We want a walk-behind vacuum glass lifter with a powered boom, for glazing contractors and the hire firms that supply them. Their crews still set heavy panes with a crane outside and four people inside. One person should pick up a pane, carry it through the site, turn it full circle, swing it alongside to pass a wall, and set it. For the last bit I want at least 80 mm of powered sideways movement without rolling the machine.

It has to lift 608 kg close in and 150 kg at full reach, and full reach means at least 1.9 m ahead of the front wheels. For canopies it must hold a pane flat, face up, at 3.7 m. With the suction gear off it goes through a 950 mm opening. Keep it under 3.3 m long when closed up and under 1,200 kg, because it rides in site lifts and gets craned between floors. It should drive at 6 km/h and work an eight-hour shift outdoors without a mains lead, with controls and drives to IP65. If one vacuum line fails, the pane stays on. If somebody reaches too far, the machine stops before it tips.

Plan on 150 a year. Works cost should stay under €17,000, and I don't want more than €10,000 tied up in tooling. We have the usual machinery maker's setup: welding bays, machining centres, lathes, sheet and plate cutting, presses, a paint line and an assembly hall, plus outside foundries, forges, moulders, gear cutters, platers and electronics houses.

## Design

**What the pane does to the machine**

The load cases are 608 kg drawn in, 150 kg at full reach, and 608 kg swung to one side. With the boom level and drawn in, the cup faces lie 826 mm ahead of the front axle, so the pane tips with 608 × 0.826 = 502 kg·m. At full reach it is 150 × 2.226 = 334 kg·m, plus the extended boom.

**Design decisions**

1. **Ballast at the rear, no legs in front.** Legs ahead of the front wheels would stand where the sill is. Ten steel plates hang beside the mast instead. Together they give about 344 kg × 1.20 m = 413 kg·m; two thinner plates, the batteries and the chassis add the rest. Each of the ten weighs about 34 kg and has a grip slot. Two folding stabilisers hinged behind the front wheels widen the stance sideways.

2. **Two telescope stages of 700 mm each.** A single 1,100 mm stage could meet the 1.9 m reach. Even with a tube overlap of only 373 mm, where these two keep 467 and 573, it would hold the drawn-in pane 200 mm farther out, which costs 608 × 0.2 / 1.2 = 101 kg more ballast. Two stages keep the machine short.

3. **Square S355 tubes of 120.65, 101.6 and 82.55 mm.** Both gaps are 4.77 mm, so one 4 mm acetal pad thickness with 0.46 mm shims suits both. Drawn in, the pane bends the inner tube with 608 × 9.81 × 0.91 = 5.4 kN·m, about 125 MPa.

4. **Two lift actuators beside the boom.** With the boom level, the pane alone asks 608 × 9.81 × 1.971 / 0.445 = 26.4 kN. One 25 kN unit fails, and a larger one in the middle would meet the telescope actuator under the boom. The pair gives 50 kN. Electric ball screws need no oil above the glass and have holding brakes. A load cell in each rear eye, read by the actuator's own driver, weighs the pane. True to 1% of 25 kN, the two err by 2 × 0.25 / 26.4 × 608 = 12 kg.

5. **Tilt through rockers and a curved link.** The head tips 40° back and 100° forward from one 25 kN actuator. The pane alone needs 608 × 9.81 × 0.528 = 3.15 kN·m with the head level.

6. **A geared rotator.** A 130 N·m gearmotor drives 16 and 64 teeth of module 2.5. Less 10 N·m in the pinion's bushes, that gives 120 × 4 = 480 N·m. A pane gripped 80 mm off centre needs 477 N·m. The shaft sees 608 × 9.81 × 0.468 = 2.8 kN·m at its front bearing, about 230 MPa at 50 mm, so it is 42CrMo4.

7. **A bolt for carrying sideways.** A swung pane hangs 323 mm off the axis and turns the rotor with 1.93 kN·m, four times what the motor gives. A 16 mm index bolt at 105 mm radius takes 18.3 kN, or 91 MPa in shear. Until it is home, its knob blocks the swing lock pin's way out.

8. **Side shift at the front axle.** The axle carrier slides ±50 mm on two 35 mm hardened bars. With all 1,588 kg on that axle, each bar carries about 16 kN. At a friction of 0.1 that takes 3.2 kN from a 6 kN actuator.

9. **A bought transaxle.** 160 N·m at 225 mm radius gives 711 N; rolling at 4% takes 623 N. The front tyres are rated for 1,200 kg each and carry about 794 with the pane in front.

10. **The rear wheels sense tipping.** The steering column floats 4 mm. When the rear wheels go light, a spring drops it and a switch opens. By wire, only drawing in and driving remain.

11. **Four 400 mm cups on two circuits, crossed diagonally.** At −0.6 bar each holds about 6.5 kN. Each circuit has its own pump, check valve and reservoir. Nothing electric can vent the cups, only a latched hand valve.

**Making 150 a year without patterns**

A cast chassis or nose would spend the tooling money on patterns, so the frame is cut from stock and welded.

- Laser-cut S355 plate: keels, carrier sides, boom collars and horns, rockers, forks. Bearing and bush seats that must line up are bored after welding.
- Sawn S355 tube: mast, tail, rails, boom, cup frame. The cup frame's sleeves are broached to 0.4 mm play, so their corners take the pane's moment.
- Laser-cut and bent S235 sheet: covers, battery box, hood. Ballast is S235 plate.
- Turned: bosses, column and hubs in S355; joint pins in 42CrMo4.
- Rotor shaft, gear and pinion: 42CrMo4, turned; the teeth are hobbed.
- Finish: paint on the frame, zinc on the head and cup frame.
- Bought: actuators in two screw sizes, transaxle, gearmotor, bearings, wheels, cups, pumps, batteries, tiller head and electrics. The control board is our own, made by an electronics house.

**Cables and hoses across moving joints**

- Hoses climb inside the mast, cross the pivot in 460 mm loops (fully down takes 374) and follow the boom in two pipes.
- A 1,360 mm drag chain serves the inner boom (the strokes take 1,326), and one of 840 mm the middle boom (795).
- Hose loops at the nose limit rotation to half a turn each way. Quick couplings free the cup frame.

**Order of assembly**

1. Weld, bore and coat the chassis; press in its bushes.
2. Fit shift bars, carrier, transaxle and front wheels.
3. Fit steering column, rear wheels, tiller and overload switch.
4. Fit the deck units, battery box, stabilisers and control box.
5. Hang the ballast.
6. Pin the outer boom, fit the lift actuators, then slide in the other tubes and shim their pads.
7. Build the head on the bench; fit it, the tilt linkage and the cup frame.
8. Lay cables and hoses, set the overload switch, test.

For service, the deck covers unscrew, the pads in the tube mouths come out forward, and the ballast comes off plate by plate, on a hoist, since 34 kg is over the usual 25 kg for one person.

**Check against the brief**

- 608 kg close in: to be tested. Tilt is estimated to need up to 24.5 of its 25 kN, and rotation has no reserve beyond 80 mm off centre.
- 150 kg at full reach: to be tested. With a second stage of 900 mm the cut-out would trip at an estimated 151 kg, and nuisance trips would be likely. Its stop at 700 mm raises that to at least 151 × 2.426 / 2.226 = 165 kg.
- Reach 1.9 m: met, 2.00 m.
- Pane flat at 3.7 m: met, 4.05 m.
- 950 mm opening: met, 837 mm over the stabiliser lugs, and 883 mm with the side shift at its end.
- Length 3.3 m: met, 2.93 m.
- Mass 1,200 kg: about 980 kg, to be weighed.
- Full turn and carrying alongside: met in travel. With the side shift centred, the outer front tyre then carries an estimated 980 kg. At the end of the shift it carries about 100 kg more, and 980 + 100 = 1,080 is too much for a tyre rated for 1,000. The 1,200 kg tyres leave a tenth to spare, but they are stiffer and may sink in soft ground. The pane lies 323 mm off the middle, inside the front tyres' 415, so one that reaches back must ride above them and the 547 mm high battery box; how much side slope that allows, which no switch senses, has to be worked out.
- Side movement 80 mm: met, 100 mm, with the rear wheels steered sideways so that they roll along and don't scrub.
- 6 km/h: met empty, 424°/s on a 450 mm tyre with 385 N × 1.67 m/s = 0.64 kW. A full pane takes 623 × 1.67 = 1.04 kW of the motor's 1.2, before the reducer's loss, which is still to be reckoned.
- Eight hours: to be tested. Of 2.52 kWh, AGM batteries should give only about 80%, which allows 252 W on average; the shift's duty must be added up against that.
- IP65: actuators, rotator motor, inverter, tiller head and radio receiver are bought to it; the transaxle, the pendant and the drilled control box are to be tested. The deck only shelters the pumps.
- One vacuum line lost: missed. Flat, two cups hold 13.0 kN against 6.0. Upright, a full load slips below a friction of 0.46, so wet glass is a real weakness. Ledges on the cup frame must carry the lower edge at any turn; how they clear the opening, and how their weight fits the tilt, the front tyres and the 165 − 150 = 15 kg to spare at full reach, have to be worked out.
- Stop before tipping: to be tested; at full reach it is estimated to tip at 200 kg. Drawn in, the cut-out trips only near 800 kg, so the control also refuses to lift a pane that the load cells read at more than 608 + 12 = 620 kg. A pane picked up alongside hangs 323 mm nearer and reads 323 / 1,971 = 16% light, so 620 / 0.84 = 738 kg would pass. The control needs a sensor for the swing angle, which isn't in the model yet; until then the operator must pick up heavy panes in front.
- Craning: three points, two lashing plates and an eye on the boom's tail; to be proof-loaded, and tried for balance with the cup frame on and off.
- Works cost and tooling: not costed; quotes must settle both before release. Stock sections, laser-cut plate and shared actuator sizes serve the first. For the second there are no patterns, but the sleeves and splines need broaches, and the frames welding jigs.
- The price of ball screws at this force is speed: each telescope stage takes 70 s for its stroke.

**To do next**

All four hold up the release:

1. Work out the ledges, which the model that follows doesn't have; test them on wet glass with one circuit vented.
2. Test the load cells with an overweight pane.
3. Try the front tyres on soft ground with a full pane.
4. Test the cut-out with 150 kg at full reach.

design.py (build123d, millimetres) builds the pieces and their assembly, and ends with product, the parts list, where each made piece names the folder of its shop programs. Its other words: bodies: what moves as one, the first standing still; joins: how the copies of a body hold; joints: a tree, each at 0 in the pose drawn; stops: copies that meet at the end of a range; loops: pins that close a linkage; couples: gears, screws, belts and cables; followers: pushed along until they touch; rolls: how it runs on the floor; springs: their two ends; cables: drawn only; order: each copy with the way it comes from, and how far; show: about six seconds of the product at work; along: threaded on before the wire is fixed; yearly: how many are made in a year; spec: the ratings, loads, sizes and flows of such a product; drives: what moves each axis; tools: tool points with their payload. Part 1 of 5:

FILE: design.py
import math
from contextlib import contextmanager

from build123d import *


# ---------------------------------------------------------------- sizes

T2, T3, T5, T6, T8, T10, T13, T16, T19, T25 = 1.9, 3.04, 4.76, 6.35, 7.94, 9.53, 12.7, 15.88, 19.05, 25.4
MAST_TUBE = (114.3, 165.1, T6, 12.7)
TAIL_TUBE = (114.3, 203.2, T6, 9.5)
RAIL_TUBE = (50.8, 139.7, T6, 9.5)
BEAM_TUBE = (63.5, 63.5, T5, 9.5)
LEG_TUBE = (50.8, 50.8, T5, 7)
OUTER_TUBE = (120.65, 120.65, T5, 9.5)
MIDDLE_TUBE = (101.6, 101.6, T5, 9.5)
INNER_TUBE = (82.55, 82.55, T6, 9.5)
SLEEVE_PLAY = 0.4  # each sleeve is broached so much wider than the tube that it slides on, so that its corners take the pane's moment
SLEEVE_WALL = T6 - SLEEVE_PLAY / 2
ARM_SLEEVE_TUBE = (76.2, 76.2, T6, 11)
BAR_TUBE = (50.8, 50.8, 3.175, 6)
CUP_SLEEVE_TUBE = (63.5, 63.5, T6, 11)
PITCH = {4: 0.7, 5: 0.8, 6: 1, 8: 1.25, 10: 1.5, 12: 1.75, 16: 2, 20: 2.5}  # ISO metric coarse
CLEAR = {4: 4.5, 5: 5.5, 6: 6.6, 8: 9, 10: 11, 12: 13.5}
RUN, PRESS, SEAT, WELD_GAP = 0.05, 0.02, 0.04, 0.2  # off a running shaft, onto a pressed one, off a bearing's seat, round a welded one

LIFT, LIFT_RANGE = 7.1, (-20, 55)  # boom above the level
OUT_1, STROKE_1 = 610, 700
OUT_2, STROKE_2 = 630, 700
TILT, TILT_RANGE = -18, (-100, 40)  # head above the boom's line
SHIFT, STEER, SWING, SPREAD = 50, 90, 90, 120

# Wheels: 18 x 8.50-8 and 18 x 7.00-8, four M12 bolts on a 100 circle, 60 centre bore
WHEELBASE, TYRE_R, RIM_R, RIM_SEAT_R, RIM_DISC = 1325, 225, 118, 101.6, 4
FRONT_Y, FRONT_HALF, FRONT_HUB_Y = 310, 105, 335
REAR_Y, REAR_HALF, REAR_HUB_Y = 120, 88, 152
WHEEL_BOLT_R, WHEEL_BORE, TREAD_BLOCKS, TREAD_DEPTH = 50, 60, 44, 7

# Chassis
PIVOT_X, PIVOT_Z, MAST_LEAN, MAST_TOP = 180, 1138, 14, 40
DECK_Z = 150
DECK_TOP = DECK_Z + RAIL_TUBE[1]
DECK_FRONT, DECK_HALF, DECK_CORNER, DECK_TAPER = 1077, 240, 585, 60
RAIL_Y = DECK_HALF - RAIL_TUBE[0] / 2
MAST_HALF, MAST_FACE = MAST_TUBE[0] / 2, MAST_TUBE[1] / 2
KEEL_Y = MAST_HALF + T16
TAIL_TOP, TAIL_END = 700, -268
TAIL_Z = TAIL_TOP - TAIL_TUBE[1] / 2
FOOT_X, FOOT_Z, LIFT_Y = 703, 380, 135
FOOT_BEAM_TOP, FOOT_BEAM_HALF = DECK_TOP + BEAM_TUBE[1], LIFT_Y + 40
CABLE_WAYS, CABLE_WAY, HOSE_WAYS = ((592, 242), (1020, 235)), 60, {(640, 186): 40, (865, 240): 56}  # windows in the keels and their sizes; those for cables have grommets
DRIVE_WAY = (100, 256)  # to the right of the middle, and up
COVER_RAIL_X, COVER_KEEL_X, BOX_SCREW_X = (625, 760, 860), 505, (920, 1040)
HARNESS_X, HARNESS_HOLE = 560, 60
GAUGE_AT, GAUGE_Y, COUPLING_AT, COUPLING_Y, HOSE_INLET_AT = -180, 29, -120, 22, -945  # along the mast from the pivot
GAUGE_THREAD, COUPLING_THREAD, FINE, FITTING_TAIL = 16, 20, 1.5, 18  # each hose is drawn out through its tapped hole, and pushed into the fitting's tail

# Counterweights
WEIGHT_PLATES, WEIGHT_Y, WEIGHT_PIN_D, WEIGHT_EDGE = 5, 76.2, 38.1, 2
WEIGHT_FACE = WEIGHT_Y + WEIGHT_PLATES * T25
WEIGHT_OUTLINE = ((-262, 465, 15), (240, 465, 130), (294, 297, 12), (478, 297, 15), (380, 684, 15), (-262, 684, 15))
WEIGHT_GRIP = (55, 650, 150, 32)
WEIGHT_HOLE, WEIGHT_SLOT = 39, 47  # the front hole is a slot, which takes up the weldment's error in the pins' spacing

# Side shift and front carrier
SHIFT_X, SHIFT_Z, SHIFT_BAR_D, SLIDE_HALF = 1128, (200, 420), 34.925, 122
BAR_WIPER = (35, 45, 7)
CARRIER_Y, HOOD_REAR, HOOD_TOP, HOOD_R = 180, 1085, 514, 303
HOOD_FRONT = 1160 + HOOD_R
HOOD_SCREWS = ((1115, HOOD_TOP, 0, 1), (HOOD_FRONT, 175, 1, 0))  # x, z and the way that they face
GUARD_R, GUARD_FROM, GUARD_TO, GUARD_WIDTH, GUARD_LIP, GUARD_CORNER = 250, 147, 63, 190, 24, 20
AXLE_BOLT = 42
SHIFTER_X, SHIFTER_Z, SHIFTER_EYES = 1205, 300, (106, -150)

# Steering and tiller
HEAD_TUBE_Z, HEAD_TUBE_D = (484, 712), 92
COLUMN_BUSH, COLUMN_WIPER, THRUST = (50, 55, 40), (50, 60, 7), (50, 78, 2)  # wrapped bushes ISO 3547, wiper and thrust washer
COLUMN_NUT = (45, 65, 10)  # KM9, M45 x 1.5
FLOAT, OVERLOAD_SPRING, SPRING_POCKET = 4, (5, 68), (70, 50)  # the column drops so far when the rear wheels go light; wire and outside; bore and depth
BALL, BALL_SEAT = (25, 52, 15), 0.025  # sealed ball bearing 6205-2RS, and what comes off its seat in the turning hub
BALL_ROW = (39, 8)  # its pitch circle and its balls
COLUMN_D, COLUMN_FOOT, AXLE_D, HUB_INNER, HUB_OUTER = 57.15, 190, 34.925, 75, 162
TILLER_Z, TILLER_BLOCK, TILLER_BORE = 748, (92, 57.15, 69.85), 40
TILLER_TOP = TILLER_Z + TILLER_BLOCK[2]
TILLER_BOLT_Z = TILLER_Z + 35
GRIP_X, GRIP_Z, GRIP_HALF, GRIP_SCREW_X = -495, 986, 30, (14, 36)
TILLER_BENDS = ((-140, 110), (-282, 170))  # corners of its upper edge: x and radius
STOP_NOSE, TAPPET, PLUNGER_D = 24, 10, 10
SHELF_Z, SHELF_HALF, SHELF_SCREW_AT, SHELF_SCREW_Y = 846, 52, -325, 25
SWITCH_X, SWITCH_Z, SWITCH_SCREWS = 18, (882, 952), ((-15, 905), (15, 940))
CLIP_AT, CLIP_SCREW, CLIP_DEPTH, CLIP_Y, CLIP_CABLES = -520, 42, 14, 66, {56: 5, 66: 7, 76: 5}  # on the mast's flank: where each cable lies, and its size

# Stabilisers, along the leg from its hinge
LEG_HINGE, LEG_DROOP = (950, 320, 193.5), 12
LEG_LENGTH, LEG_LOCK_R, LEG_FOOT_AT, LEG_FOOT_LEAN, LEG_GAP = 477, 85, 400, 10, 26.4
ROLLER_D, ROLLER_WIDTH, ROLLER_AXLE = 95, 38, 25
LOCK_D, LOCK_HOLE, LEG_STOP_D, LEG_STOP_AT, FOOT_NUT = 16, 16.5, 19.05, 58, 32

# Battery box: two batteries of 330 x 172 x 214 with M8 terminals
BOX_REAR, BOX_HALF, BOX_TOP, LID_DEPTH, LID_SCREW_Z = 883, 360, 545, 24, 533
BOX_X = (BOX_REAR + DECK_FRONT) / 2
BOX_PLAY, LID_PLAY = 1, 0.4  # a side: at the tray's bent ends, for the lid and the battery frame, and under the lid's knobs
BATTERY, BATTERY_PLAY = (172, 330, 214), 2.5  # their cases are sold within 2 mm
BATTERY_Y = BOX_HALF - T2 - BATTERY_PLAY - BATTERY[1] / 2
BATTERY_Z = DECK_TOP + T2 + T5
ROD_X, BOX_OUTLET_X, BOX_OUTLET, FRAME_OUTLET, ISOLATOR_Z, ISOLATOR_SCREW = 975, 1040, 38, 36, 400, 30
RECEIVER_Y, RECEIVER_Z, RECEIVER_SCREW = -64, 425, 68  # on the rear wall, between the isolator and the right lift actuator
MAIN_FUSE_Y, MAIN_FUSE_SCREW = 122, 42  # on the batteries' clamp

# Units on the deck's floor: their places, and their screws from their middle
BAY_Y = 131
DECK_UNITS = {
    "Vacuum pump": (((820, -BAY_Y), (820, BAY_Y)), ((-55, -42), (-55, 42), (15, -42), (15, 42))),
    "Vacuum valve": (((632, -BAY_Y), (632, BAY_Y)), ((0, -40), (0, 40))),
    "Reservoir": (((800, 0), (935, 0)), ((-44, -44), (44, 44))),
    "Traction inverter": (((985, -BAY_Y),), ((-64, -40), (-64, 40), (64, -40), (64, 40))),
    "Contactor": (((945, BAY_Y),), ((0, -40), (0, 40))),
}
UNIT_FOOT = 4

# Control box, in its own frame: across, up the mast, and out of its back
CONTROL, CONTROL_AT, CONTROL_WALL, CONTROL_LID = (160, 350, 90), (185, 10, -540), 4, 15
CONTROL_SCREWS = tuple((x, y) for x in (-50, 50) for y in (-155, 160))
LID_SCREWS = tuple((x, y) for x in (-71, 71) for y in (-166, 0, 166))
BOARD, BOARD_Y, BOARD_Z = (120, 170, 1.6), 45, 12
BOARD_SCREWS = tuple((x, y) for x in (-54, 54) for y in (-79, 0, 79))
FUSES_Y, FUSES_SCREW = -95, 52
LOW_GLANDS, STOP_AT = ((-45, 26), (0, 26), (45, 26), (-22.5, 66), (22.5, 66)), (-35, 48)
FRONT_GLAND, HORN_AT, SELECTOR_AT, METER_AT = (138, 66), (45, 68), (45, 33), (-60, 68)  # up the front wall, and out from the back
SOCKETS = {  # on the board, from its middle
    "supply": (-47, -62), "right pump": (-47, -41), "right valve": (-47, -19), "left pump": (-47, 15), "left valve": (-47, 37), "contactor": (-47, 61), "stop": (-10, 63), "buzzer": (8, 63), "charger": (-21, 72),
    "actuator bus": (47, -57), "inverter": (47, -26), "tiller": (47, 15), "receiver": (47, 35), "pendant": (47, 59), "overload": (29, 16), "cups": (26, 41), "selector": (29, -3)}
CHARGER_AT, CHARGER_SCREW = (-25, 20), 112

# Boom, all drawn in: along it from the pivot, and above the pivot
BOOM_W, MOUTH_SLANT = 153, 26
OUTER_ENDS, MIDDLE_ENDS, INNER_ENDS = (-212, 962), (-205, 1068), (-205, 1120)
OUTER_HALF, MIDDLE_HALF, INNER_HALF = OUTER_TUBE[0] / 2, MIDDLE_TUBE[0] / 2, INNER_TUBE[0] / 2
BOOM_TOP = BOOM_W + OUTER_HALF
PAD_BACK, PAD_SCREW, FLAT_SCREW, COLLAR_LENGTH = 32, 18, 13, 58
PAD, SHIM, PAD_LENGTH, PAD_WIDTHS, PAD_WASHER = 4, 0.46, 50, {"Narrow": 63, "Wide": 82}, 3  # shims are added or left out to suit the tubes' bores
PUCK_D, PUCK_SPIGOT, PUCK_AT, TAIL_PADS_AT, PEG, PEG_SPIGOT = 50, 20, 35, (30, 81), 12, 10
PIVOT_D, TRUNNION, TRUNNION_D, SADDLE_LENGTH, CHEEK_HOLE = 35, (430, 172), 35, 64, (14, 38)
PIVOT_STUB, PIVOT_SLEEVE = (30, 84), (38.1, 56)
EYE_AT, EYE_W, EYE_HOLE, EYE_R, EYE_FOOT, DOUBLER = -120, 280, 48, 42, 54, (-186, -46, 58)  # the lifting eye, and the ends and half width of the plate that it stands on
VALVE_AT, VALVE_ENDS, VALVE_SCREW_Y, VALVE_STROKE = -165, (-53, 35), 36, 14
PIPE_D, PIPE_WALL, PIPE_Y, PIPE_ENDS, UNION = 12.7, 1.5, 20, (-142, 840), (-14, 20)
TRAY_ENDS, TRAY_Y, TRAY_WIDTH, TRAY_FEET = (-90, 850), 56, 98, (-20, 810)
TRAY_TOP = BOOM_TOP + T10 + T2
CHAIN_Y, CHAIN_SIZE, SMALL_CHAIN_Y, SMALL_CHAIN_SIZE = 93, (64, 24), 139, (22, 22)  # one drag chain to the inner boom, and a small one to the middle boom
CHAIN_END, CHAIN_SCREWS, SMALL_CHAIN_SCREWS = 44, ((0, -16), (0, 16)), ((-10, 0), (10, 0))
CHAIN_R, CHAIN_LENGTH, SMALL_CHAIN_R, SMALL_CHAIN_LENGTH = 75, 1360, 38, 840  # the full strokes take 1326 and 795
CHAIN_BRACKET, CHAIN_ARM = (500, TRAY_TOP + 2 * CHAIN_R - T5), (786, TRAY_TOP + 2 * SMALL_CHAIN_R - T5)  # each moving end lies two radii above the fixed one
NOSE_WAY = (70, 232)
HOSE_TAB, HOSE_TAB_X = (1275, 72, 56), (-20, 20)  # the hoses' couplings under the nose
HOLDER_AT, HOLDER_ANGLE, HOLDER_Y, HOLDER_LENGTH = (-50, 15), 218, 92, 185
GUIDE_AT, GUIDE_SCREW_Y = 922, 36
PUSH_1 = ((123, 48), (1074, 48))  # eyes of the first telescope actuator
PUSH_2, ARM_Y, CLAMP_SCREWS = ((-82, 280), (1050, 280)), 30, (778, 808)
PUSH_3 = (440, 372)  # rear eye of the tilt actuator
PIN_D, TILTER_PIN_D, EYE_HALF, FORK_HALF, BOSS_D = 20, 25, 13, 13.5, 34.925

# Screw actuators, light for the telescopes and the side shift, heavy for lift and tilt: tube, rod, and the bore for the ball nut
LIGHT, HEAVY = (46, 30, 36), (56, 40, 50)
ACTUATOR_NOSE, ACTUATOR_CAP, ACTUATOR_NUT = 30, 12, 14  # the gap from cap to front eye, the cap's thickness, and the nut's collar that ends the stroke

# Nose and tilt linkage
TILT_PIN, NOSE_Y, NOSE_R, STUB_D = (1443, 100), 99, 52, 30
RING_SPIGOT, RING_SCREWS = 48, 36
ROCKER_PIVOT = (1255, 88)  # low and far forward, so that the actuator keeps an arm of 100 with the head fully forward
ROCKER_ARM, ROCKER_TIP, ROCKER_PLATE, ROCKER_WAY = 290, (-80, 360), T13, 32
LINK_LENGTH, LINK_BOW, LINK_WIDTH, EAR = 322, 66, 60, (55, 132)

# Rotator, along its axis from the tilt pin
HOUSING, HOUSING_D, HOUSING_ENDS, REAR_SEAT = 101.6, 114.3, (-84, 60), -60
TAPER, LOCKNUT = (50, 80, 20), (50, 70, 11)  # taper roller bearing 32010; KM10, M50 x 1.5
MODULE, GEAR_TEETH, PINION_TEETH, BACKLASH = 2.5, 64, 16, 0.1
MOTOR_Y, GEARHEAD_D, MOTOR_D, MOTOR_SHAFT, MOTOR_SCREW_R = -57, 80, 52, 20, 30
PINION_BUSH, SPLINE = (30, 34, 10), (6, 18, 22, 5)  # a wrapped bush ISO 3547 at each end of the pinion; splines ISO 14: count, inside, outside and width
MOTOR_Z = -math.sqrt((MODULE * (GEAR_TEETH + PINION_TEETH) / 2) ** 2 - MOTOR_Y**2)
CASE_R, CASE_LOBE, CASE_SCREW_R = 95, 40, 89.5
CASE_X, CASE_RINGS = HOUSING_ENDS[1] + T13, 3
BEARING_X = CASE_X + CASE_RINGS * T10
CASE_FACE = BEARING_X + T10
GEAR_X, GEAR_FACE, GEAR_HUB, FORK_X, FLANGE_D, FLANGE_SCREW_R, GEAR_SCREW_R, SHAFT_FILLET = 74, 25, 140, 121.5, 95, 37, 59, 5
BOLT_R, BOLT_LOBE, BOLT_THREAD, BOLT_STROKE, BOLT_KNOB = 105, 22, 24, 16, (246, 272)  # the index bolt that locks the rotor for carrying a pane sideways
DOWEL, DOWEL_AT = (10, 50), (22, -99)  # they lead its force and the pinion's from the gear case into the housing
FORK_BASE_R, FORK_Y, FORK_R, SWING_X, SWING_D, INDEX_R, INDEX_STEP = 85, 45, 90, 205, 30, 70, 30
KEEPER = (28.5, 30)  # the bolt whose washer laps over the swing pin's head: radius and angle

# Yoke
ARM_X, ARM_LENGTH, MANIFOLD_Y = 330, 1250, 150
BAR_Y, BAR_LENGTH, CUP_Z = 345, 1600, (-360, 360)
ARM_SLEEVE_LENGTH, CUP_SLEEVE_LENGTH = 110, 100
ARM_HOLES, BAR_HOLES, DOG_HOLE = range(230, 576, 115), range(165, 751, 65), 9  # in their rear faces, for the knobs' dog points
ARM_SLEEVE_X = ARM_X + BEAM_TUBE[0] / 2 + SLEEVE_WALL - ARM_SLEEVE_TUBE[0] / 2
BAR_X = ARM_SLEEVE_X + ARM_SLEEVE_TUBE[0] / 2 + BAR_TUBE[0] / 2
CUP_SLEEVE_X = BAR_X + BAR_TUBE[0] / 2 + SLEEVE_WALL - CUP_SLEEVE_TUBE[0] / 2
GUIDE_D, GUIDE_ENDS, GUIDE_BORE, STEM_D, STEM_BORE = 34.925, (350, 440), 25.7, 25.4, 9.525
CUP_Y = BAR_Y + CUP_SLEEVE_TUBE[0] / 2 + GUIDE_D / 2
CUP_D, CUP_FACE, CUP_BACK, CUP_TRAVEL = 400, 528, 490, 15


# ---------------------------------------------------------------- geometry

X, Y, Z = Vector(1, 0, 0), Vector(0, 1, 0), Vector(0, 0, 1)


def sin(angle):
    return math.sin(math.radians(angle))


def cos(angle):
    return math.cos(math.radians(angle))


def tan(angle):
    return math.tan(math.radians(angle))


def polar(radius, angle, about=(0, 0)):
    return about[0] + radius * cos(angle), about[1] + radius * sin(angle)


def circle(radius, count, first=0, about=(0, 0)):
    return [polar(radius, first + 360 * k / count, about) for k in range(count)]


def turned_by(point, angle, about=(0, 0)):
    return about[0] + point[0] * cos(angle) - point[1] * sin(angle), about[1] + point[0] * sin(angle) + point[1] * cos(angle)


def bearing(start, end):
    return math.degrees(math.atan2(end[1] - start[1], end[0] - start[0]))


def mast_x(z, forward=0):
    """Where the mast's axis, or a face so far ahead of it, passes a height."""
    return PIVOT_X + (PIVOT_Z - z) * tan(MAST_LEAN) + forward / cos(MAST_LEAN)


def mouth(ends, up):
    """The slanted mouth of a boom tube, so far above its axis."""
    return ends[1] - up * tan(MOUTH_SLANT)


def trunnion(lift):
    return turned_by(TRUNNION, lift, (PIVOT_X, PIVOT_Z))


def linkage(tilt):
    """The rocker's turn, its link pin, the ear's pin and the actuator's pin, at a tilt."""
    ear = turned_by(EAR, tilt, TILT_PIN)
    span = math.dist(ROCKER_PIVOT, ear)
    angle = bearing(ROCKER_PIVOT, ear) + math.degrees(math.acos((ROCKER_ARM**2 + span**2 - LINK_LENGTH**2) / (2 * ROCKER_ARM * span)))
    return angle - 90, polar(ROCKER_ARM, angle, ROCKER_PIVOT), ear, turned_by(ROCKER_TIP, angle - 90, ROCKER_PIVOT)


# Each actuator between its eyes: shut, as drawn, and fully out
LIFTER = tuple(math.dist((FOOT_X, FOOT_Z), trunnion(a)) for a in (LIFT_RANGE[0], LIFT, LIFT_RANGE[1]))
TILTER = tuple(math.dist(PUSH_3, linkage(a)[3]) for a in (TILT_RANGE[1], TILT, TILT_RANGE[0]))
PUSHER_1 = tuple(math.dist(*PUSH_1) + out for out in (0, OUT_1, STROKE_1))
PUSHER_2 = tuple(math.dist(*PUSH_2) + out for out in (0, OUT_2, STROKE_2))
SHIFTER = tuple(SHIFTER_EYES[0] - SHIFTER_EYES[1] + out for out in (-SHIFT, 0, SHIFT))
WEIGHT_PINS = ((-148, TAIL_Z), (mast_x(570), 570))


def outline(*corners):
    """A sketch through corners (x, y), rounded where a radius follows."""
    edges, ends = [], []
    for k, corner in enumerate(corners):
        here, radius = Vector(corner[:2]), corner[2] if len(corner) > 2 else 0
        back, on = ((Vector(other[:2]) - here).normalized() for other in (corners[k - 1], corners[(k + 1) % len(corners)]))
        half = back.get_angle(on) / 2
        leg = radius / tan(half)
        ends.append((here + back * leg, here + (back + on).normalized() * (radius / sin(half) - radius) if radius else None, here + on * leg))
    for (start, middle, end), after in zip(ends, ends[1:] + ends[:1]):
        if middle is not None:
            edges.append(Edge.make_three_point_arc(start, middle, end))
        if (after[0] - end).length > 1e-6:
            edges.append(Edge.make_line(end, after[0]))
    face = Face(Wire(edges))
    return face if face.normal_at().Z > 0 else -face


def rectangle(x0, x1, y0, y1, radius=0):
    return outline((x0, y0, radius), (x1, y0, radius), (x1, y1, radius), (x0, y1, radius))


def centred(width, height, radius=0):
    return rectangle(-width / 2, width / 2, -height / 2, height / 2, radius)


def disc(d, at=(0, 0)):
    return Face(Wire.make_circle(d / 2, Plane((*at, 0))))


def hexagon(flats):
    return outline(*circle(flats / 2 / cos(30), 6))


def hull(*circles):
    """The outline round circles (x, y, radius), which are given anticlockwise."""
    pairs = list(zip(circles, circles[1:] + circles[:1]))
    normals = [bearing(a, b) - math.degrees(math.acos((a[2] - b[2]) / math.dist(a[:2], b[:2]))) for a, b in pairs]
    edges = []
    for k, (a, b) in enumerate(pairs):
        sweep = (normals[k] - normals[k - 1]) % 360
        edges.append(Edge.make_three_point_arc(*[polar(a[2], normals[k] - share * sweep, a) for share in (1, 0.5, 0)]))
        edges.append(Edge.make_line(polar(a[2], normals[k], a), polar(b[2], normals[k], b)))
    return Face(Wire(edges))


def bow(inner, outer, start, end, about=(0, 0)):
    """A curved band with round ends, between two radii and two angles."""
    middle, half = (inner + outer) / 2, (outer - inner) / 2
    tips = [polar(half, angle + turn, polar(middle, angle, about)) for angle, turn in ((start, -90), (end, 90))]
    out, back = ([polar(radius, a, about) for a in (start, (start + end) / 2, end)] for radius in (outer, inner))
    arcs = (out, (out[2], tips[1], back[2]), back[::-1], (back[0], tips[0], out[0]))
    return Face(Wire([Edge.make_three_point_arc(*arc) for arc in arcs]))


def bent(thickness, *corners):
    """The edge of a bent sheet. Its right-hand face runs through corners (x, y, inside radius)."""
    right, left = [], []
    for k, corner in enumerate(corners):
        here = Vector(corner[:2])
        ways = [way.normalized() for way in (here - Vector(corners[max(k - 1, 0)][:2]), Vector(corners[min(k + 1, len(corners) - 1)][:2]) - here) if way.length]
        normal = Z.cross(ways[0] + ways[-1]).normalized()
        other = here + normal * (thickness / normal.dot(Z.cross(ways[0])))
        radii = (corner[2] + thickness, corner[2])[:: 1 if ways[0].cross(ways[-1]).Z > 0 else -1] if len(corner) > 2 else (0, 0)
        right.append((here.X, here.Y, radii[0]))
        left.append((other.X, other.Y, radii[1]))
    return outline(*right, *left[::-1])


def hollow(width, height, wall, radius):
    """A hollow section across X."""
    return Plane.YZ * Face(centred(width, height, radius).outer_wire(), [centred(width - 2 * wall, height - 2 * wall, radius - wall).outer_wire()])


def profile(*corners):
    """Half of a turned piece's section: corners (radius, z), chamfered where a size follows."""
    points = []
    for k, corner in enumerate(corners):
        here = Vector(corner[:2])
        near = (corners[k - 1], corners[(k + 1) % len(corners)])
        points += [tuple(here + (Vector(other[:2]) - here).normalized() * corner[2])[:2] for other in near] if len(corner) > 2 else [corner]
    return Plane.XZ * outline(*points)


def blind(d, z, way, depth):
    """The corners of a blind tapped hole on the axis, from its mouth at z to the drill's point."""
    core, floor = round(d - PITCH[d], 1) / 2, z + way * (depth + 3 * PITCH[d])
    return (d / 2, z), (d / 2, z + way * depth), (core, z + way * depth), (core, floor), (0, floor + way * core / tan(59))


def aim(at, way, x=None):
    return Plane(at, x_dir=x, z_dir=way).location


def side(y):
    """Stands a plate upright along X, from y toward the right-hand side."""
    return Pos(0, y, 0) * Rot(90, 0, 0)


def across(x):
    """Stands a plate across X, from x forward."""
    return Plane.YZ.offset(x).location


def slab(sketch, start, end, plane=Plane.XY, mode=Mode.ADD):
    """Extrudes a sketch between two levels of a plane."""
    extrude(plane.offset(start) * sketch, end - start, dir=plane.z_dir, mode=mode)


def holes(d, *points, plane=Plane.XY, start=-700, end=700):
    """Round holes along a plane's normal."""
    extrude([plane.offset(start) * disc(d, point) for point in points], end - start, dir=plane.z_dir, mode=Mode.SUBTRACT)


def tapped(d, depth, *places):
    """Blind tapped holes, each down from a place's origin."""
    for place in places:
        add(Solid.revolve(profile((0, 0), *blind(d, 0, -1, depth)), 360, Axis.Z).moved(place), mode=Mode.SUBTRACT)


def countersunk(d, face, way, *points):
    """Through holes for ISO 10642 heads, sunk from the face at that level."""
    rim, bore = 1.12 * d, CLEAR[d] / 2
    sink = Solid.revolve(profile((0, face), (rim, face), (bore, face + way * (rim - bore)), (bore, face + way * 40), (0, face + way * 40)), 360, Axis.Z)
    add([sink.moved(Pos(*point)) for point in points], mode=Mode.SUBTRACT)


def sawn(section, start, end, first=(0, 0), last=(0, 0)):
    """A length of hollow section along X; first and last: the mitre and the bevel of its cuts."""
    extrude(Pos(start - 150, 0, 0) * hollow(*section), end - start + 300, dir=X)
    split(bisect_by=Plane((start, 0, 0), z_dir=(1, -tan(first[0]), -tan(first[1]))), keep=Keep.TOP)
    split(bisect_by=Plane((end, 0, 0), z_dir=(1, -tan(last[0]), -tan(last[1]))), keep=Keep.BOTTOM)


def teeth(count):
    """A spur gear of 20 degrees, as the hob's rack rolls it out."""
    pitch, nose = MODULE * count / 2, 0.25 * MODULE
    root, tip = pitch - 1.25 * MODULE, pitch + MODULE
    land = math.pi * MODULE / 4 + BACKLASH / 2 - 1.25 * MODULE * tan(20) - nose * tan(35)
    rack = [polar(nose, a, (land, root + nose)) for a in range(-90, -19, 2)]
    rack += [(rack[-1][0] + 0.02 * k * MODULE * tan(20), rack[-1][1] + 0.02 * k * MODULE) for k in range(1, 130)]
    flank = []
    for radius in (root + share * (tip - root) for share in (0, 0.02, 0.06, 0.13, 0.25, 0.4, 0.6, 0.8, 1)):
        passes = [(way * math.sqrt(max(radius**2 - y * y, 0)), x, y) for x, y in rack if y <= radius + 1e-9 for way in (-1, 1)]
        flank.append((radius, math.degrees(max(math.atan2(s, y) - (s - x) / pitch for s, x, y in passes))))
    edges, step = [], 360 / count
    for k in range(count):
        gap = (k + 0.5) * step
        down, up = [polar(r, gap - a) for r, a in flank[::-1]], [polar(r, gap + a) for r, a in flank]
        edges += [Edge.make_spline([Vector(p) for p in down]), Edge.make_three_point_arc(down[-1], polar(root, gap), up[0]), Edge.make_spline([Vector(p) for p in up])]
        edges.append(Edge.make_three_point_arc(up[-1], polar(tip, gap + step / 2), polar(tip, gap + step - flank[-1][1])))
    return Face(Wire(edges))


# ---------------------------------------------------------------- chassis


def make_floor():
    with BuildPart() as p:
        half = ((mast_x(DECK_Z, -MAST_FACE) - 6, KEEL_Y + 6, 6), (488, KEEL_Y + 6, 10), (DECK_CORNER - 4, DECK_HALF - 16, 20), (DECK_FRONT, DECK_HALF - 16, 3))
        extrude(outline(*[(x, -y, r) for x, y, r in half], *half[::-1]), T5)
        holes(4, *[(x + dx, y + dy) for places, screws in DECK_UNITS.values() for x, y in places for dx, dy in screws])
        holes(12, (mast_x(DECK_Z), 0), (700, -BAY_Y), (700, BAY_Y))  # drains
    return p.part


def make_keel():
    with BuildPart() as p:
        top, nose = SHIFT_Z[1] + 42, SHIFT_X + 42
        extrude(outline((mast_x(DECK_Z, -68), DECK_Z), (nose, DECK_Z, 15), (nose, top, 40), (HOOD_REAR, top, 40), (HOOD_REAR, DECK_TOP, 8),
                        (mast_x(DECK_TOP, 72), DECK_TOP), (mast_x(440, 72), 440, 10), (mast_x(440, -68), 440, 10)), T16)
        holes(50 + WELD_GAP, *[(SHIFT_X, z) for z in SHIFT_Z])
        holes(CABLE_WAY, *CABLE_WAYS)
        for at, d in HOSE_WAYS.items():
            holes(d, at)
        tapped(6, 14, aim((COVER_KEEL_X, DECK_TOP, T16 / 2), Y))
    return p.part


def make_mast():
    with BuildPart() as p:
        sawn(MAST_TUBE, (DECK_Z - PIVOT_Z) / cos(MAST_LEAN), MAST_TOP, first=(0, MAST_LEAN))
        holes(50, (0, 0), plane=Plane.XZ)
        holes(38.5, ((WEIGHT_PINS[1][1] - PIVOT_Z) / cos(MAST_LEAN), 0), plane=Plane.XZ)
        holes(40, (HOSE_INLET_AT, 0), end=0)  # the hoses climb inside
        holes(GAUGE_THREAD, (GAUGE_AT, -GAUGE_Y), (GAUGE_AT, GAUGE_Y), start=0)
        holes(COUPLING_THREAD, (COUPLING_AT, -COUPLING_Y), (COUPLING_AT, COUPLING_Y), start=0)
        holes(6, (SHELF_SCREW_AT, -SHELF_SCREW_Y), (SHELF_SCREW_AT, SHELF_SCREW_Y), start=0)
        holes(6, (CLIP_AT, -CLIP_SCREW), plane=Plane.XZ, start=0)
    return p.part


def make_mast_cap():
    with BuildPart() as p:
        extrude(centred(MAST_TUBE[1] - 6, MAST_TUBE[0] - 6, 10), T5)
    return p.part


def bush_tube(half, wiper=None):
    """A tube with a seat for a wrapped bush ISO 3547, 35 x 39, in each end. The seats are bored in line after welding."""
    with BuildPart() as p:
        depth = wiper[2] if wiper else 0
        mouth = [(wiper[1] / 2, half, 0.5), (wiper[1] / 2, half - depth)] if wiper else []
        end = [(25 - WELD_GAP / 2, half, 1), *mouth, (19.5, half - depth, 0.5), (19.5, half - depth - 31), (19.05, half - depth - 31)]
        revolve(profile(*end, *[(c[0], -c[1], *c[2:]) for c in end[::-1]]), Axis.Z)
    return p.part


def make_pivot_boss():
    return bush_tube(OUTER_HALF - 0.5)


def make_slide_tube():
    return bush_tube(SLIDE_HALF, BAR_WIPER)


def make_tail():
    with BuildPart() as p:
        sawn(TAIL_TUBE, TAIL_END, mast_x(TAIL_Z, -MAST_FACE), last=(0, -MAST_LEAN))
        holes(HEAD_TUBE_D + WELD_GAP, (0, 0))
        holes(38.5, (WEIGHT_PINS[0][0], 0), plane=Plane.XZ)
    return p.part


def make_tail_plate():
    with BuildPart() as p:
        half, top = MAST_HALF + 6, TAIL_TOP + 88
        extrude(outline((-half, TAIL_TOP - 210, 12), (half, TAIL_TOP - 210, 12), (half, TAIL_TOP + 6, 8), (42, TAIL_TOP + 20, 10), (42, top, 42),
                        (-42, top, 42), (-42, TAIL_TOP + 20, 10), (-half, TAIL_TOP + 6, 8)), T10)
        holes(48, (0, top - 42))
    return p.part


def make_head_tube():
    with BuildPart() as p:  # a pocket for the spring, two seats for the bushes, which are bored after welding, and one for the wiper
        length, seat, waist, (pocket, depth) = HEAD_TUBE_Z[1] - HEAD_TUBE_Z[0], COLUMN_BUSH[1] / 2, 25.4, SPRING_POCKET
        low, high, wiper = depth + COLUMN_BUSH[2], length - COLUMN_WIPER[2] - COLUMN_BUSH[2], COLUMN_WIPER[1] / 2
        revolve(profile((pocket / 2, 0, 0.5), (HEAD_TUBE_D / 2, 0, 1), (HEAD_TUBE_D / 2, length, 1), (wiper, length, 0.5), (wiper, length - COLUMN_WIPER[2]), (seat, length - COLUMN_WIPER[2], 0.5),
                        (seat, high), (waist, high), (waist, low), (seat, low), (seat, depth, 0.5), (pocket / 2, depth)), Axis.Z)
    return p.part


def make_steering_stop():
    with BuildPart() as p:  # under the tail; the column's nose meets its two ends
        extrude(rectangle(-85, -STOP_NOSE / 2, -MAST_HALF, MAST_HALF, 2), T25)
        holes(HEAD_TUBE_D + WELD_GAP, (0, 0))
    return p.part


def make_weight_pin():
    with BuildPart() as p:
        end, r = WEIGHT_FACE - 1, WEIGHT_PIN_D / 2
        revolve(profile(*blind(10, -end, 1, 22)[::-1], (r, -end, 2), (r, end, 2), *blind(10, end, -1, 22)), Axis.Z)
    return p.part


def weight_holes():
    x, z, length, height = WEIGHT_GRIP
    slab(Pos(x, z) * centred(length, height, height / 2), 0, T25, mode=Mode.SUBTRACT)
    holes(WEIGHT_HOLE, WEIGHT_PINS[0])
    slab(Pos(*WEIGHT_PINS[1]) * centred(WEIGHT_SLOT, WEIGHT_HOLE, WEIGHT_HOLE / 2), 0, T25, mode=Mode.SUBTRACT)


def make_inner_weight():
    with BuildPart() as p:  # lies against the tail and the mast, and leaves a way for the cables on the mast's flank
        (rear, low, _), (_, top, _) = WEIGHT_OUTLINE[0], WEIGHT_OUTLINE[-1]
        extrude(outline((rear, low, 15), (mast_x(low, 46), low, 15), (mast_x(605, 46), 605, 15), (mast_x(top, -20), top, 15), (rear, top, 15)), WEIGHT_Y - MAST_HALF)
        weight_holes()
    return p.part


def make_weight():
    with BuildPart() as p:
        extrude(outline(*WEIGHT_OUTLINE), T25)
        chamfer([edge for face in p.faces().filter_by(Plane.XY) for edge in face.edges()], WEIGHT_EDGE)
        weight_holes()
    return p.part


def make_end_washer():
    with BuildPart() as p:
        extrude(disc(50), T5)
        holes(CLEAR[10], (0, 0))
    return p.part


def rail(hand):
    with BuildPart() as p:
        sawn(RAIL_TUBE, DECK_CORNER, DECK_FRONT - T10, first=(-hand * DECK_TAPER / 2, 0))
        holes(6, *[(x, 0) for x in COVER_RAIL_X + BOX_SCREW_X], start=0)
    return p.part


def make_left_rail():
    return rail(1)


def make_right_rail():
    return rail(-1)


def make_corner_rail():
    with BuildPart() as p:
        sawn(RAIL_TUBE, -(RAIL_Y - KEEL_Y) / sin(DECK_TAPER), 0, first=(DECK_TAPER - 90, 0), last=(DECK_TAPER / 2, 0))
    return p.part


def front_plate(cable_way):
    with BuildPart() as p:
        extrude(rectangle(0, DECK_HALF - KEEL_Y, 0, RAIL_TUBE[1], 2), T10)
        if cable_way:
            holes(BOX_OUTLET, (DECK_HALF - DRIVE_WAY[0], DRIVE_WAY[1] - DECK_Z))
    return p.part


def make_left_front_plate():
    return front_plate(False)


def make_right_front_plate():
    return front_plate(True)


def make_foot_beam():
    with BuildPart() as p:
        sawn(BEAM_TUBE, -FOOT_BEAM_HALF, FOOT_BEAM_HALF)
    return p.part


def make_beam_cap():
    with BuildPart() as p:
        extrude(centred(BEAM_TUBE[0] - 4, BEAM_TUBE[1] - 4, 8), T3)
    return p.part


def make_foot_lug():
    with BuildPart() as p:
        extrude(outline((-23, FOOT_BEAM_TOP - FOOT_Z), (23, FOOT_BEAM_TOP - FOOT_Z), (23, 23, 23), (-23, 23, 23)), T10)
        holes(PIN_D, (0, 0))
    return p.part


def make_chassis_lug():
    with BuildPart() as p:  # takes the side shift actuator
        root, back = KEEL_Y - SHIFTER_EYES[0], SHIFT_X + 40 - SHIFTER_X
        extrude(outline((back - 60, root), (back, root), (back, -21, 6), (21, -21, 21), (21, 21, 21), (back - 20, 21, 20)), T10)
        holes(PIN_D, (0, 0))
    return p.part


def make_leg_lug():
    with BuildPart() as p:  # the leg lies along -x, and spreads toward -y; it ends on the rail at +y
        reach = (LEG_HINGE[1] - DECK_HALF + LEG_GAP * sin(LEG_DROOP)) / cos(LEG_DROOP)
        extrude(outline((-104, reach), (-104, -93, 93), (72, -93, 30), (72, reach)), T10)
        holes(PIN_D, (0, 0))
        holes(LOCK_HOLE, polar(LEG_LOCK_R, 180), polar(LEG_LOCK_R, 180 + SPREAD))
    return p.part


def make_lower_leg_lug():
    with BuildPart() as p:
        reach = (LEG_HINGE[1] - DECK_HALF - (LEG_GAP + T10) * sin(LEG_DROOP)) / cos(LEG_DROOP)
        extrude(outline((-70, reach), (-36, -36, 34), (36, -36, 34), (70, reach)), T10)
        holes(PIN_D, (0, 0))
    return p.part


def make_leg_stop():
    with BuildPart() as p:
        extrude(disc(LEG_STOP_D), LEG_GAP + 10)
    return p.part


def make_control_bracket():
    with BuildPart() as p:  # in the control box's frame; the roof shelters the charger
        top = CONTROL[1] / 2 + 22
        slab(bent(T5, (-CONTROL[1] / 2, -T5), (top - T5, -T5, T5), (top - T5, -95)), MAST_FACE - CONTROL_AT[0], CONTROL[0] / 2 + 10, Plane.YZ)
        holes(4, *CONTROL_SCREWS, *[(CHARGER_AT[0], CHARGER_AT[1] + s * CHARGER_SCREW) for s in (-1, 1)])
    return p.part


def make_rear_cover():
    with BuildPart() as p:  # one half: the two part round the harness, and come off the vacuum filters with it left in place
        extrude(outline((484, 0.3), (FOOT_X - 35, 0.3), (FOOT_X - 35, DECK_HALF - 9, 4), (DECK_CORNER - 12, DECK_HALF - 9, 15), (484, 80, 6)), T3)
        holes(CLEAR[6], (COVER_RAIL_X[0], RAIL_Y), (COVER_KEEL_X, KEEL_Y - T16 / 2))
        holes(HARNESS_HOLE, (HARNESS_X, 0))
    return p.part


def make_front_cover():
    with BuildPart() as p:
        extrude(rectangle(FOOT_X + 35, BOX_REAR - 3, 9 - DECK_HALF, DECK_HALF - 9, 4), T3)
        holes(CLEAR[6], *[(x, s * RAIL_Y) for x in COVER_RAIL_X[1:] for s in (-1, 1)])
    return p.part


# ---------------------------------------------------------------- battery box

BOX_INSIDE = DECK_FRONT - BOX_REAR - 2 * T2
BOX_SCREWS = [(x - BOX_X, s * RAIL_Y) for x in BOX_SCREW_X for s in (-1, 1)]
BOX_HEIGHT = BOX_TOP - DECK_TOP


def make_box_tray():
    with BuildPart() as p:
        slab(bent(T2, (-BOX_HALF, BOX_HEIGHT), (-BOX_HALF, 0, T2), (BOX_HALF, 0, T2), (BOX_HALF, BOX_HEIGHT)), -BOX_INSIDE / 2, BOX_INSIDE / 2, Plane.YZ)
        holes(CLEAR[6], *BOX_SCREWS)
        holes(CLEAR[8], (ROD_X - BOX_X, 0))
        holes(BOX_OUTLET, (BOX_OUTLET_X - BOX_X, 0))
    return p.part


def box_wall(rear):
    with BuildPart() as p:
        extrude(outline((-BOX_HALF, 0, 2 * T2), (BOX_HALF, 0, 2 * T2), (BOX_HALF, BOX_HEIGHT), (-BOX_HALF, BOX_HEIGHT)), T2)
        holes(CLEAR[6], (0, LID_SCREW_Z - DECK_TOP))
        if rear:  # for the isolator and the radio receiver
            holes(CLEAR[6], *[(RECEIVER_Y, RECEIVER_Z - DECK_TOP + s * RECEIVER_SCREW) for s in (-1, 1)])
            holes(39, (0, ISOLATOR_Z - DECK_TOP))
            holes(CLEAR[6], *[(0, ISOLATOR_Z - DECK_TOP + s * ISOLATOR_SCREW) for s in (-1, 1)])
    return p.part


def make_box_front():
    return box_wall(False)


def make_box_back():
    return box_wall(True)


LID_HALF = (BOX_INSIDE / 2 + 2 * T2 + LID_PLAY, BOX_HALF + T2 + BOX_PLAY)


def make_box_lid():
    with BuildPart() as p:
        x, y = LID_HALF
        for plane, half, run in ((Plane.XZ, x, y), (Plane.YZ, y, x)):
            slab(bent(T2, (-half + T2, -LID_DEPTH), (-half + T2, 0, T2), (half - T2, 0, T2), (half - T2, -LID_DEPTH)), 2 * T2 + 0.5 - run, run - 2 * T2 - 0.5, plane)
        holes(CLEAR[6], (0, LID_SCREW_Z - BOX_TOP - T2), plane=Plane.YZ)
    return p.part


def make_battery_mat():
    with BuildPart() as p:
        extrude(rectangle(-BATTERY[0] / 2, BATTERY[0] / 2, -BATTERY[1] / 2 + 6, BATTERY[1] / 2 - 6, 8), T5)
        holes(16, *[(x, y - BATTERY_Y) for x, y in BOX_SCREWS if y > 0])
    return p.part


def make_battery_frame():
    with BuildPart() as p:  # keeps both batteries from sliding
        extrude(centred(BOX_INSIDE, 2 * (BOX_HALF - T2 - BOX_PLAY), 1), T5)
        for s in (-1, 1):
            slab(Pos(0, s * (BATTERY_Y + 20)) * centred(BATTERY[0] + 2 * BATTERY_PLAY, BATTERY[1] + 2 * BATTERY_PLAY + 40, 4), 0, T5, mode=Mode.SUBTRACT)
        holes(12, (ROD_X - BOX_X, 0))
        holes(FRAME_OUTLET, (BOX_OUTLET_X - BOX_X, 0))
    return p.part


def make_battery_clamp():
    with BuildPart() as p:  # presses the middle of each battery onto its mat, and carries the main fuse
        extrude(centred(40, 2 * BATTERY_Y, 6), T5)
        holes(CLEAR[8], (0, 0))
        holes(4, *[(0, MAIN_FUSE_Y + s * MAIN_FUSE_SCREW) for s in (-1, 1)])
    return p.part


# ---------------------------------------------------------------- front carrier

AXLE_BOLTS = [(WHEELBASE + a * AXLE_BOLT, TYRE_R + b * AXLE_BOLT) for a in (-1, 1) for b in (-1, 1)]


def make_carrier_side():
    with BuildPart() as p:
        extrude(outline((HOOD_REAR, DECK_Z, 8), (WHEELBASE - 26, DECK_Z, 4), (WHEELBASE - 26, TYRE_R + 26, 26), (WHEELBASE + 26, TYRE_R + 26, 26), (WHEELBASE + 26, DECK_Z, 4),
                        (HOOD_FRONT, DECK_Z, 4), (HOOD_FRONT, HOOD_TOP, HOOD_R), (HOOD_REAR, HOOD_TOP, 4)), T13)
        holes(25, *[(SHIFT_X, z) for z in SHIFT_Z])
        holes(CLEAR[10], *AXLE_BOLTS)
        tapped(6, 14, *[aim((x, z, T13 / 2), (u, w, 0)) for x, z, u, w in HOOD_SCREWS])
    return p.part


def make_mudguard():
    with BuildPart() as p:
        half = (GUARD_FROM - GUARD_TO) / 2
        start, corner, end = polar(GUARD_R, GUARD_FROM), polar(GUARD_R / cos(half), GUARD_TO + half), polar(GUARD_R, GUARD_TO)
        lips = polar(GUARD_LIP, GUARD_FROM + 90, start), polar(GUARD_LIP, GUARD_TO - 90, end)
        slab(bent(T3, lips[0], (*corner, GUARD_R), lips[1]), 0, GUARD_WIDTH)
        fillet([edge for edge in p.edges().filter_by(GeomType.LINE) if abs(edge.length - T3) < 0.01], GUARD_CORNER)
    return p.part


def make_carrier_lug():
    with BuildPart() as p:  # takes the side shift rod
        root = -CARRIER_Y - SHIFTER_EYES[1]
        extrude(outline((-21, root), (21, root), (21, 21, 21), (-21, 21, 21)), T10)
        holes(PIN_D, (0, 0))
    return p.part


def make_hood():
    with BuildPart() as p:
        half = CARRIER_Y + T13 - 0.5
        slab(bent(T2, (HOOD_REAR, HOOD_TOP), (HOOD_FRONT, HOOD_TOP, HOOD_R), (HOOD_FRONT, DECK_Z)), -half, half, Plane.XZ)
        for x, z, u, w in HOOD_SCREWS:
            for s in (-1, 1):
                holes(CLEAR[6], (0, 0), plane=Plane((x, s * (CARRIER_Y + T13 / 2), z), z_dir=(u, 0, w)), start=-1, end=5)
    return p.part


def make_shift_bar():
    with BuildPart() as p:
        end, r, spigot = CARRIER_Y + T13 - 0.5, SHIFT_BAR_D / 2, (25 - RUN) / 2
        revolve(profile(*blind(10, -end, 1, 22)[::-1], (spigot, -end, 1), (spigot, -CARRIER_Y), (r, -CARRIER_Y, 1),
                        (r, CARRIER_Y, 1), (spigot, CARRIER_Y), (spigot, end, 1), *blind(10, end, -1, 22)), Axis.Z)
    return p.part


# ---------------------------------------------------------------- steering

AXLE_END = HUB_OUTER + 32
COLLAR_TOP, COLUMN_SHOULDER, COLUMN_TOP = HEAD_TUBE_Z[0] - THRUST[2], HEAD_TUBE_Z[1] + FLOAT, TILLER_TOP - 2
COLUMN_THREAD = (COLUMN_SHOULDER + 3, COLUMN_SHOULDER + 18)


def make_column():
    with BuildPart() as p:  # it turns and slides in its two bushes
        low, top, journal, thread, spigot = COLLAR_TOP - 1, COLUMN_TOP, (COLUMN_BUSH[0] - 0.08) / 2, COLUMN_NUT[0] / 2, (TILLER_BORE - 0.1) / 2
        revolve(profile((0, COLUMN_FOOT), (COLUMN_D / 2, COLUMN_FOOT, 2), (COLUMN_D / 2, low), (journal, low), (journal, COLUMN_SHOULDER, 0.5), (thread, COLUMN_SHOULDER), (thread, COLUMN_THREAD[1], 1),
                        (21.3, COLUMN_THREAD[1]), (21.3, TILLER_Z), (spigot, TILLER_Z), (spigot, top, 1), *blind(6, top, -1, 16)), Axis.Z)
        holes(35, (0, TYRE_R), plane=Plane.XZ)
        holes(12.2, (0, TILLER_BOLT_Z), plane=Plane.XZ)
    return p.part


def make_stop_collar():
    with BuildPart() as p:  # the tail rests on it, and its nose ends the steering's travel
        extrude(disc(HEAD_TUBE_D - 2), T10)
        slab(rectangle(0, MAST_HALF - 3, -STOP_NOSE / 2, STOP_NOSE / 2, 1), 0, T10)
        holes(COLUMN_D + WELD_GAP, (0, 0))
    return p.part


def make_rain_disc():
    with BuildPart() as p:  # roofs the wiper, and ends the column's drop
        extrude(disc(HEAD_TUBE_D + 8), T5)
        holes(COLUMN_NUT[0] + 0.3, (0, 0))
    return p.part


def make_overload_spring():
    with BuildPart() as p:  # pushes the column down with 180 N, so that the switch opens while the rear wheels still bear 60 kg
        extrude(disc(OVERLOAD_SPRING[1]), SPRING_POCKET[1])
        holes(OVERLOAD_SPRING[1] - 2 * OVERLOAD_SPRING[0], (0, 0))
    return p.part


def make_axle_washer():
    with BuildPart() as p:  # bears on the inner ring alone
        extrude(disc(32), T5)
        holes(20.5, (0, 0))
    return p.part

def make_rear_axle():
    with BuildPart() as p:
        half = ((AXLE_D / 2, HUB_INNER - 4), (15.5, HUB_INNER - 4), (15.5, HUB_INNER), (BALL[0] / 2, HUB_INNER), (BALL[0] / 2, HUB_OUTER - 1, 0.5), (10, HUB_OUTER - 1), (10, AXLE_END, 1.5), (0, AXLE_END))
        revolve(profile(*[(c[0], -c[1], *c[2:]) for c in half[::-1]], *half), Axis.Z)
    return p.part


def make_hub():
    with BuildPart() as p:
        seat, pilot = (BALL[1] - BALL_SEAT) / 2, (WHEEL_BORE - 0.2) / 2
        revolve(profile((seat, HUB_INNER, 0.5), (34, HUB_INNER, 1), (34, REAR_HUB_Y - 14), (63, REAR_HUB_Y - 14, 1), (63, REAR_HUB_Y, 1), (pilot, REAR_HUB_Y), (pilot, HUB_OUTER, 1),
                        (seat, HUB_OUTER, 0.5), (seat, HUB_OUTER - BALL[2]), (22, HUB_OUTER - BALL[2]), (22, HUB_INNER + BALL[2]), (seat, HUB_INNER + BALL[2])), Axis.Z)
        holes(12, *circle(WHEEL_BOLT_R, 4, 45))
    return p.part


def make_hub_spacer():
    with BuildPart() as p:
        length = HUB_OUTER - HUB_INNER - 2 * BALL[2]
        revolve(profile((12.7, 0), (15.875, 0, 0.5), (15.875, length, 0.5), (12.7, length)), Axis.Z)
    return p.part


def make_tiller_block():
    with BuildPart() as p:
        length, width, height = TILLER_BLOCK
        extrude(centred(length, width), height)
        holes(TILLER_BORE, (0, 0))
        holes(12.2, (0, TILLER_BOLT_Z - TILLER_Z), plane=Plane.XZ)
    return p.part


def make_tiller_side():
    with BuildPart() as p:
        (low, low_r), (high, high_r), front = *TILLER_BENDS, TILLER_BLOCK[0] / 2 - 6
        extrude(outline((front, TILLER_Z, 3), (front, TILLER_TOP, 3), (low, TILLER_TOP, low_r), (high, GRIP_Z + GRIP_HALF, high_r), (GRIP_X, GRIP_Z + GRIP_HALF, 4),
                        (GRIP_X, GRIP_Z - GRIP_HALF, 4), (high - 42, GRIP_Z - GRIP_HALF, low_r), (low - 34, TILLER_Z, high_r)), T5)
        holes(13, (0, TILLER_BOLT_Z))
        holes(CLEAR[8], *[(GRIP_X + x, GRIP_Z) for x in GRIP_SCREW_X])
    return p.part


def make_tiller_strap():
    with BuildPart() as p:
        (low, low_r), (high, high_r), drop = *TILLER_BENDS, T3 + 1
        slab(bent(T3, (GRIP_X + 2, GRIP_Z + GRIP_HALF - drop), (high - 2, GRIP_Z + GRIP_HALF - drop, high_r - drop), (low - 2, TILLER_TOP - drop, low_r + 1), (-TILLER_BLOCK[0] / 2, TILLER_TOP - drop)),
             -TILLER_BLOCK[1] / 2, TILLER_BLOCK[1] / 2, Plane.XZ)
    return p.part


def make_shelf():
    with BuildPart() as p:
        knee, toe = SHELF_Z + T6, SHELF_Z - 62
        slab(bent(T6, (mast_x(toe, -MAST_FACE), toe), (mast_x(knee, -MAST_FACE), knee, T8), (-48, knee)), -SHELF_HALF, SHELF_HALF, Plane.XZ)
        holes(16, (0, 0), start=SHELF_Z, end=knee)
        face = Plane((PIVOT_X, 0, PIVOT_Z), x_dir=(-sin(MAST_LEAN), 0, cos(MAST_LEAN)), z_dir=(-cos(MAST_LEAN), 0, -sin(MAST_LEAN)))
        holes(CLEAR[6], (SHELF_SCREW_AT, -SHELF_SCREW_Y), (SHELF_SCREW_AT, SHELF_SCREW_Y), plane=face, start=MAST_FACE - 1, end=MAST_FACE + 10)
    return p.part


def make_sensor_arm():
    with BuildPart() as p:
        base, post = SHELF_Z + T6, SWITCH_X + T5
        extrude(outline((55, base), (145, base), (140, 884, 4), (70, 884, 35), (52, 958, 4), (post, 958), (post, 880), (55, 880, 8)), T5)
    return p.part


def make_sensor_post():
    with BuildPart() as p:
        extrude(rectangle(-25, 25, 876, 960, 4), T5)
        holes(4, *SWITCH_SCREWS)
    return p.part


# ---------------------------------------------------------------- stabilisers

FOOT_PLANE = Plane((-LEG_FOOT_AT, 0, 0), x_dir=(cos(LEG_FOOT_LEAN), 0, -sin(LEG_FOOT_LEAN)), z_dir=(sin(LEG_FOOT_LEAN), 0, cos(LEG_FOOT_LEAN)))


def make_leg():
    with BuildPart() as p:
        sawn(LEG_TUBE, -LEG_LENGTH, 28)
        holes(32, (0, 0))
        holes(LOCK_HOLE, (-LEG_LOCK_R, 0))
        holes(32, (0, 0), plane=FOOT_PLANE)
    return p.part


def make_leg_boss():
    with BuildPart() as p:  # for wrapped bushes ISO 3547, 20 x 23
        half = LEG_GAP - 0.4
        revolve(profile((11.5, -half, 0.5), (15.875, -half, 0.5), (15.875, half, 0.5), (11.5, half, 0.5)), Axis.Z)
    return p.part


def make_foot_nut():
    with BuildPart() as p:
        revolve(profile((10, -FOOT_NUT), (15.875, -FOOT_NUT, 1), (15.875, FOOT_NUT, 1), (10, FOOT_NUT)), Axis.Z)
    return p.part


def make_roller_axle():
    with BuildPart() as p:  # its collar is welded over the leg's end
        end, r = 6 + 2 * ROLLER_WIDTH + 0.6, (ROLLER_AXLE - 0.3) / 2
        revolve(profile((0, 0), (31.75, 0, 0.5), (31.75, 6, 1), (r, 6), (r, end, 1), *blind(10, end, -1, 22)), Axis.Z)
    return p.part


def make_roller():
    with BuildPart() as p:
        revolve(profile((ROLLER_AXLE / 2, 0), (ROLLER_D / 2, 0, 4), (ROLLER_D / 2, ROLLER_WIDTH, 4), (ROLLER_AXLE / 2, ROLLER_WIDTH)), Axis.Z)
    return p.part


# ---------------------------------------------------------------- pins: a head at one end, a washer and a screw at the other

GRIPS = {"Link pin": FORK_HALF + T10, "Horn pin": INNER_HALF + T10, "Collar pin": MIDDLE_HALF + T10, "Cheek pin": OUTER_HALF + T10, "Leg pin": LEG_GAP + T10,
         "Pivot pin": OUTER_HALF + T10, "Swing pin": FORK_Y + T13, "Tilter pin": INNER_HALF + T10, "Rocker pin": FORK_HALF + ROCKER_PLATE}  # half of what each passes through
END_PLAY, PIN_HEAD, LOW_HEAD = 0.7, 4, 3
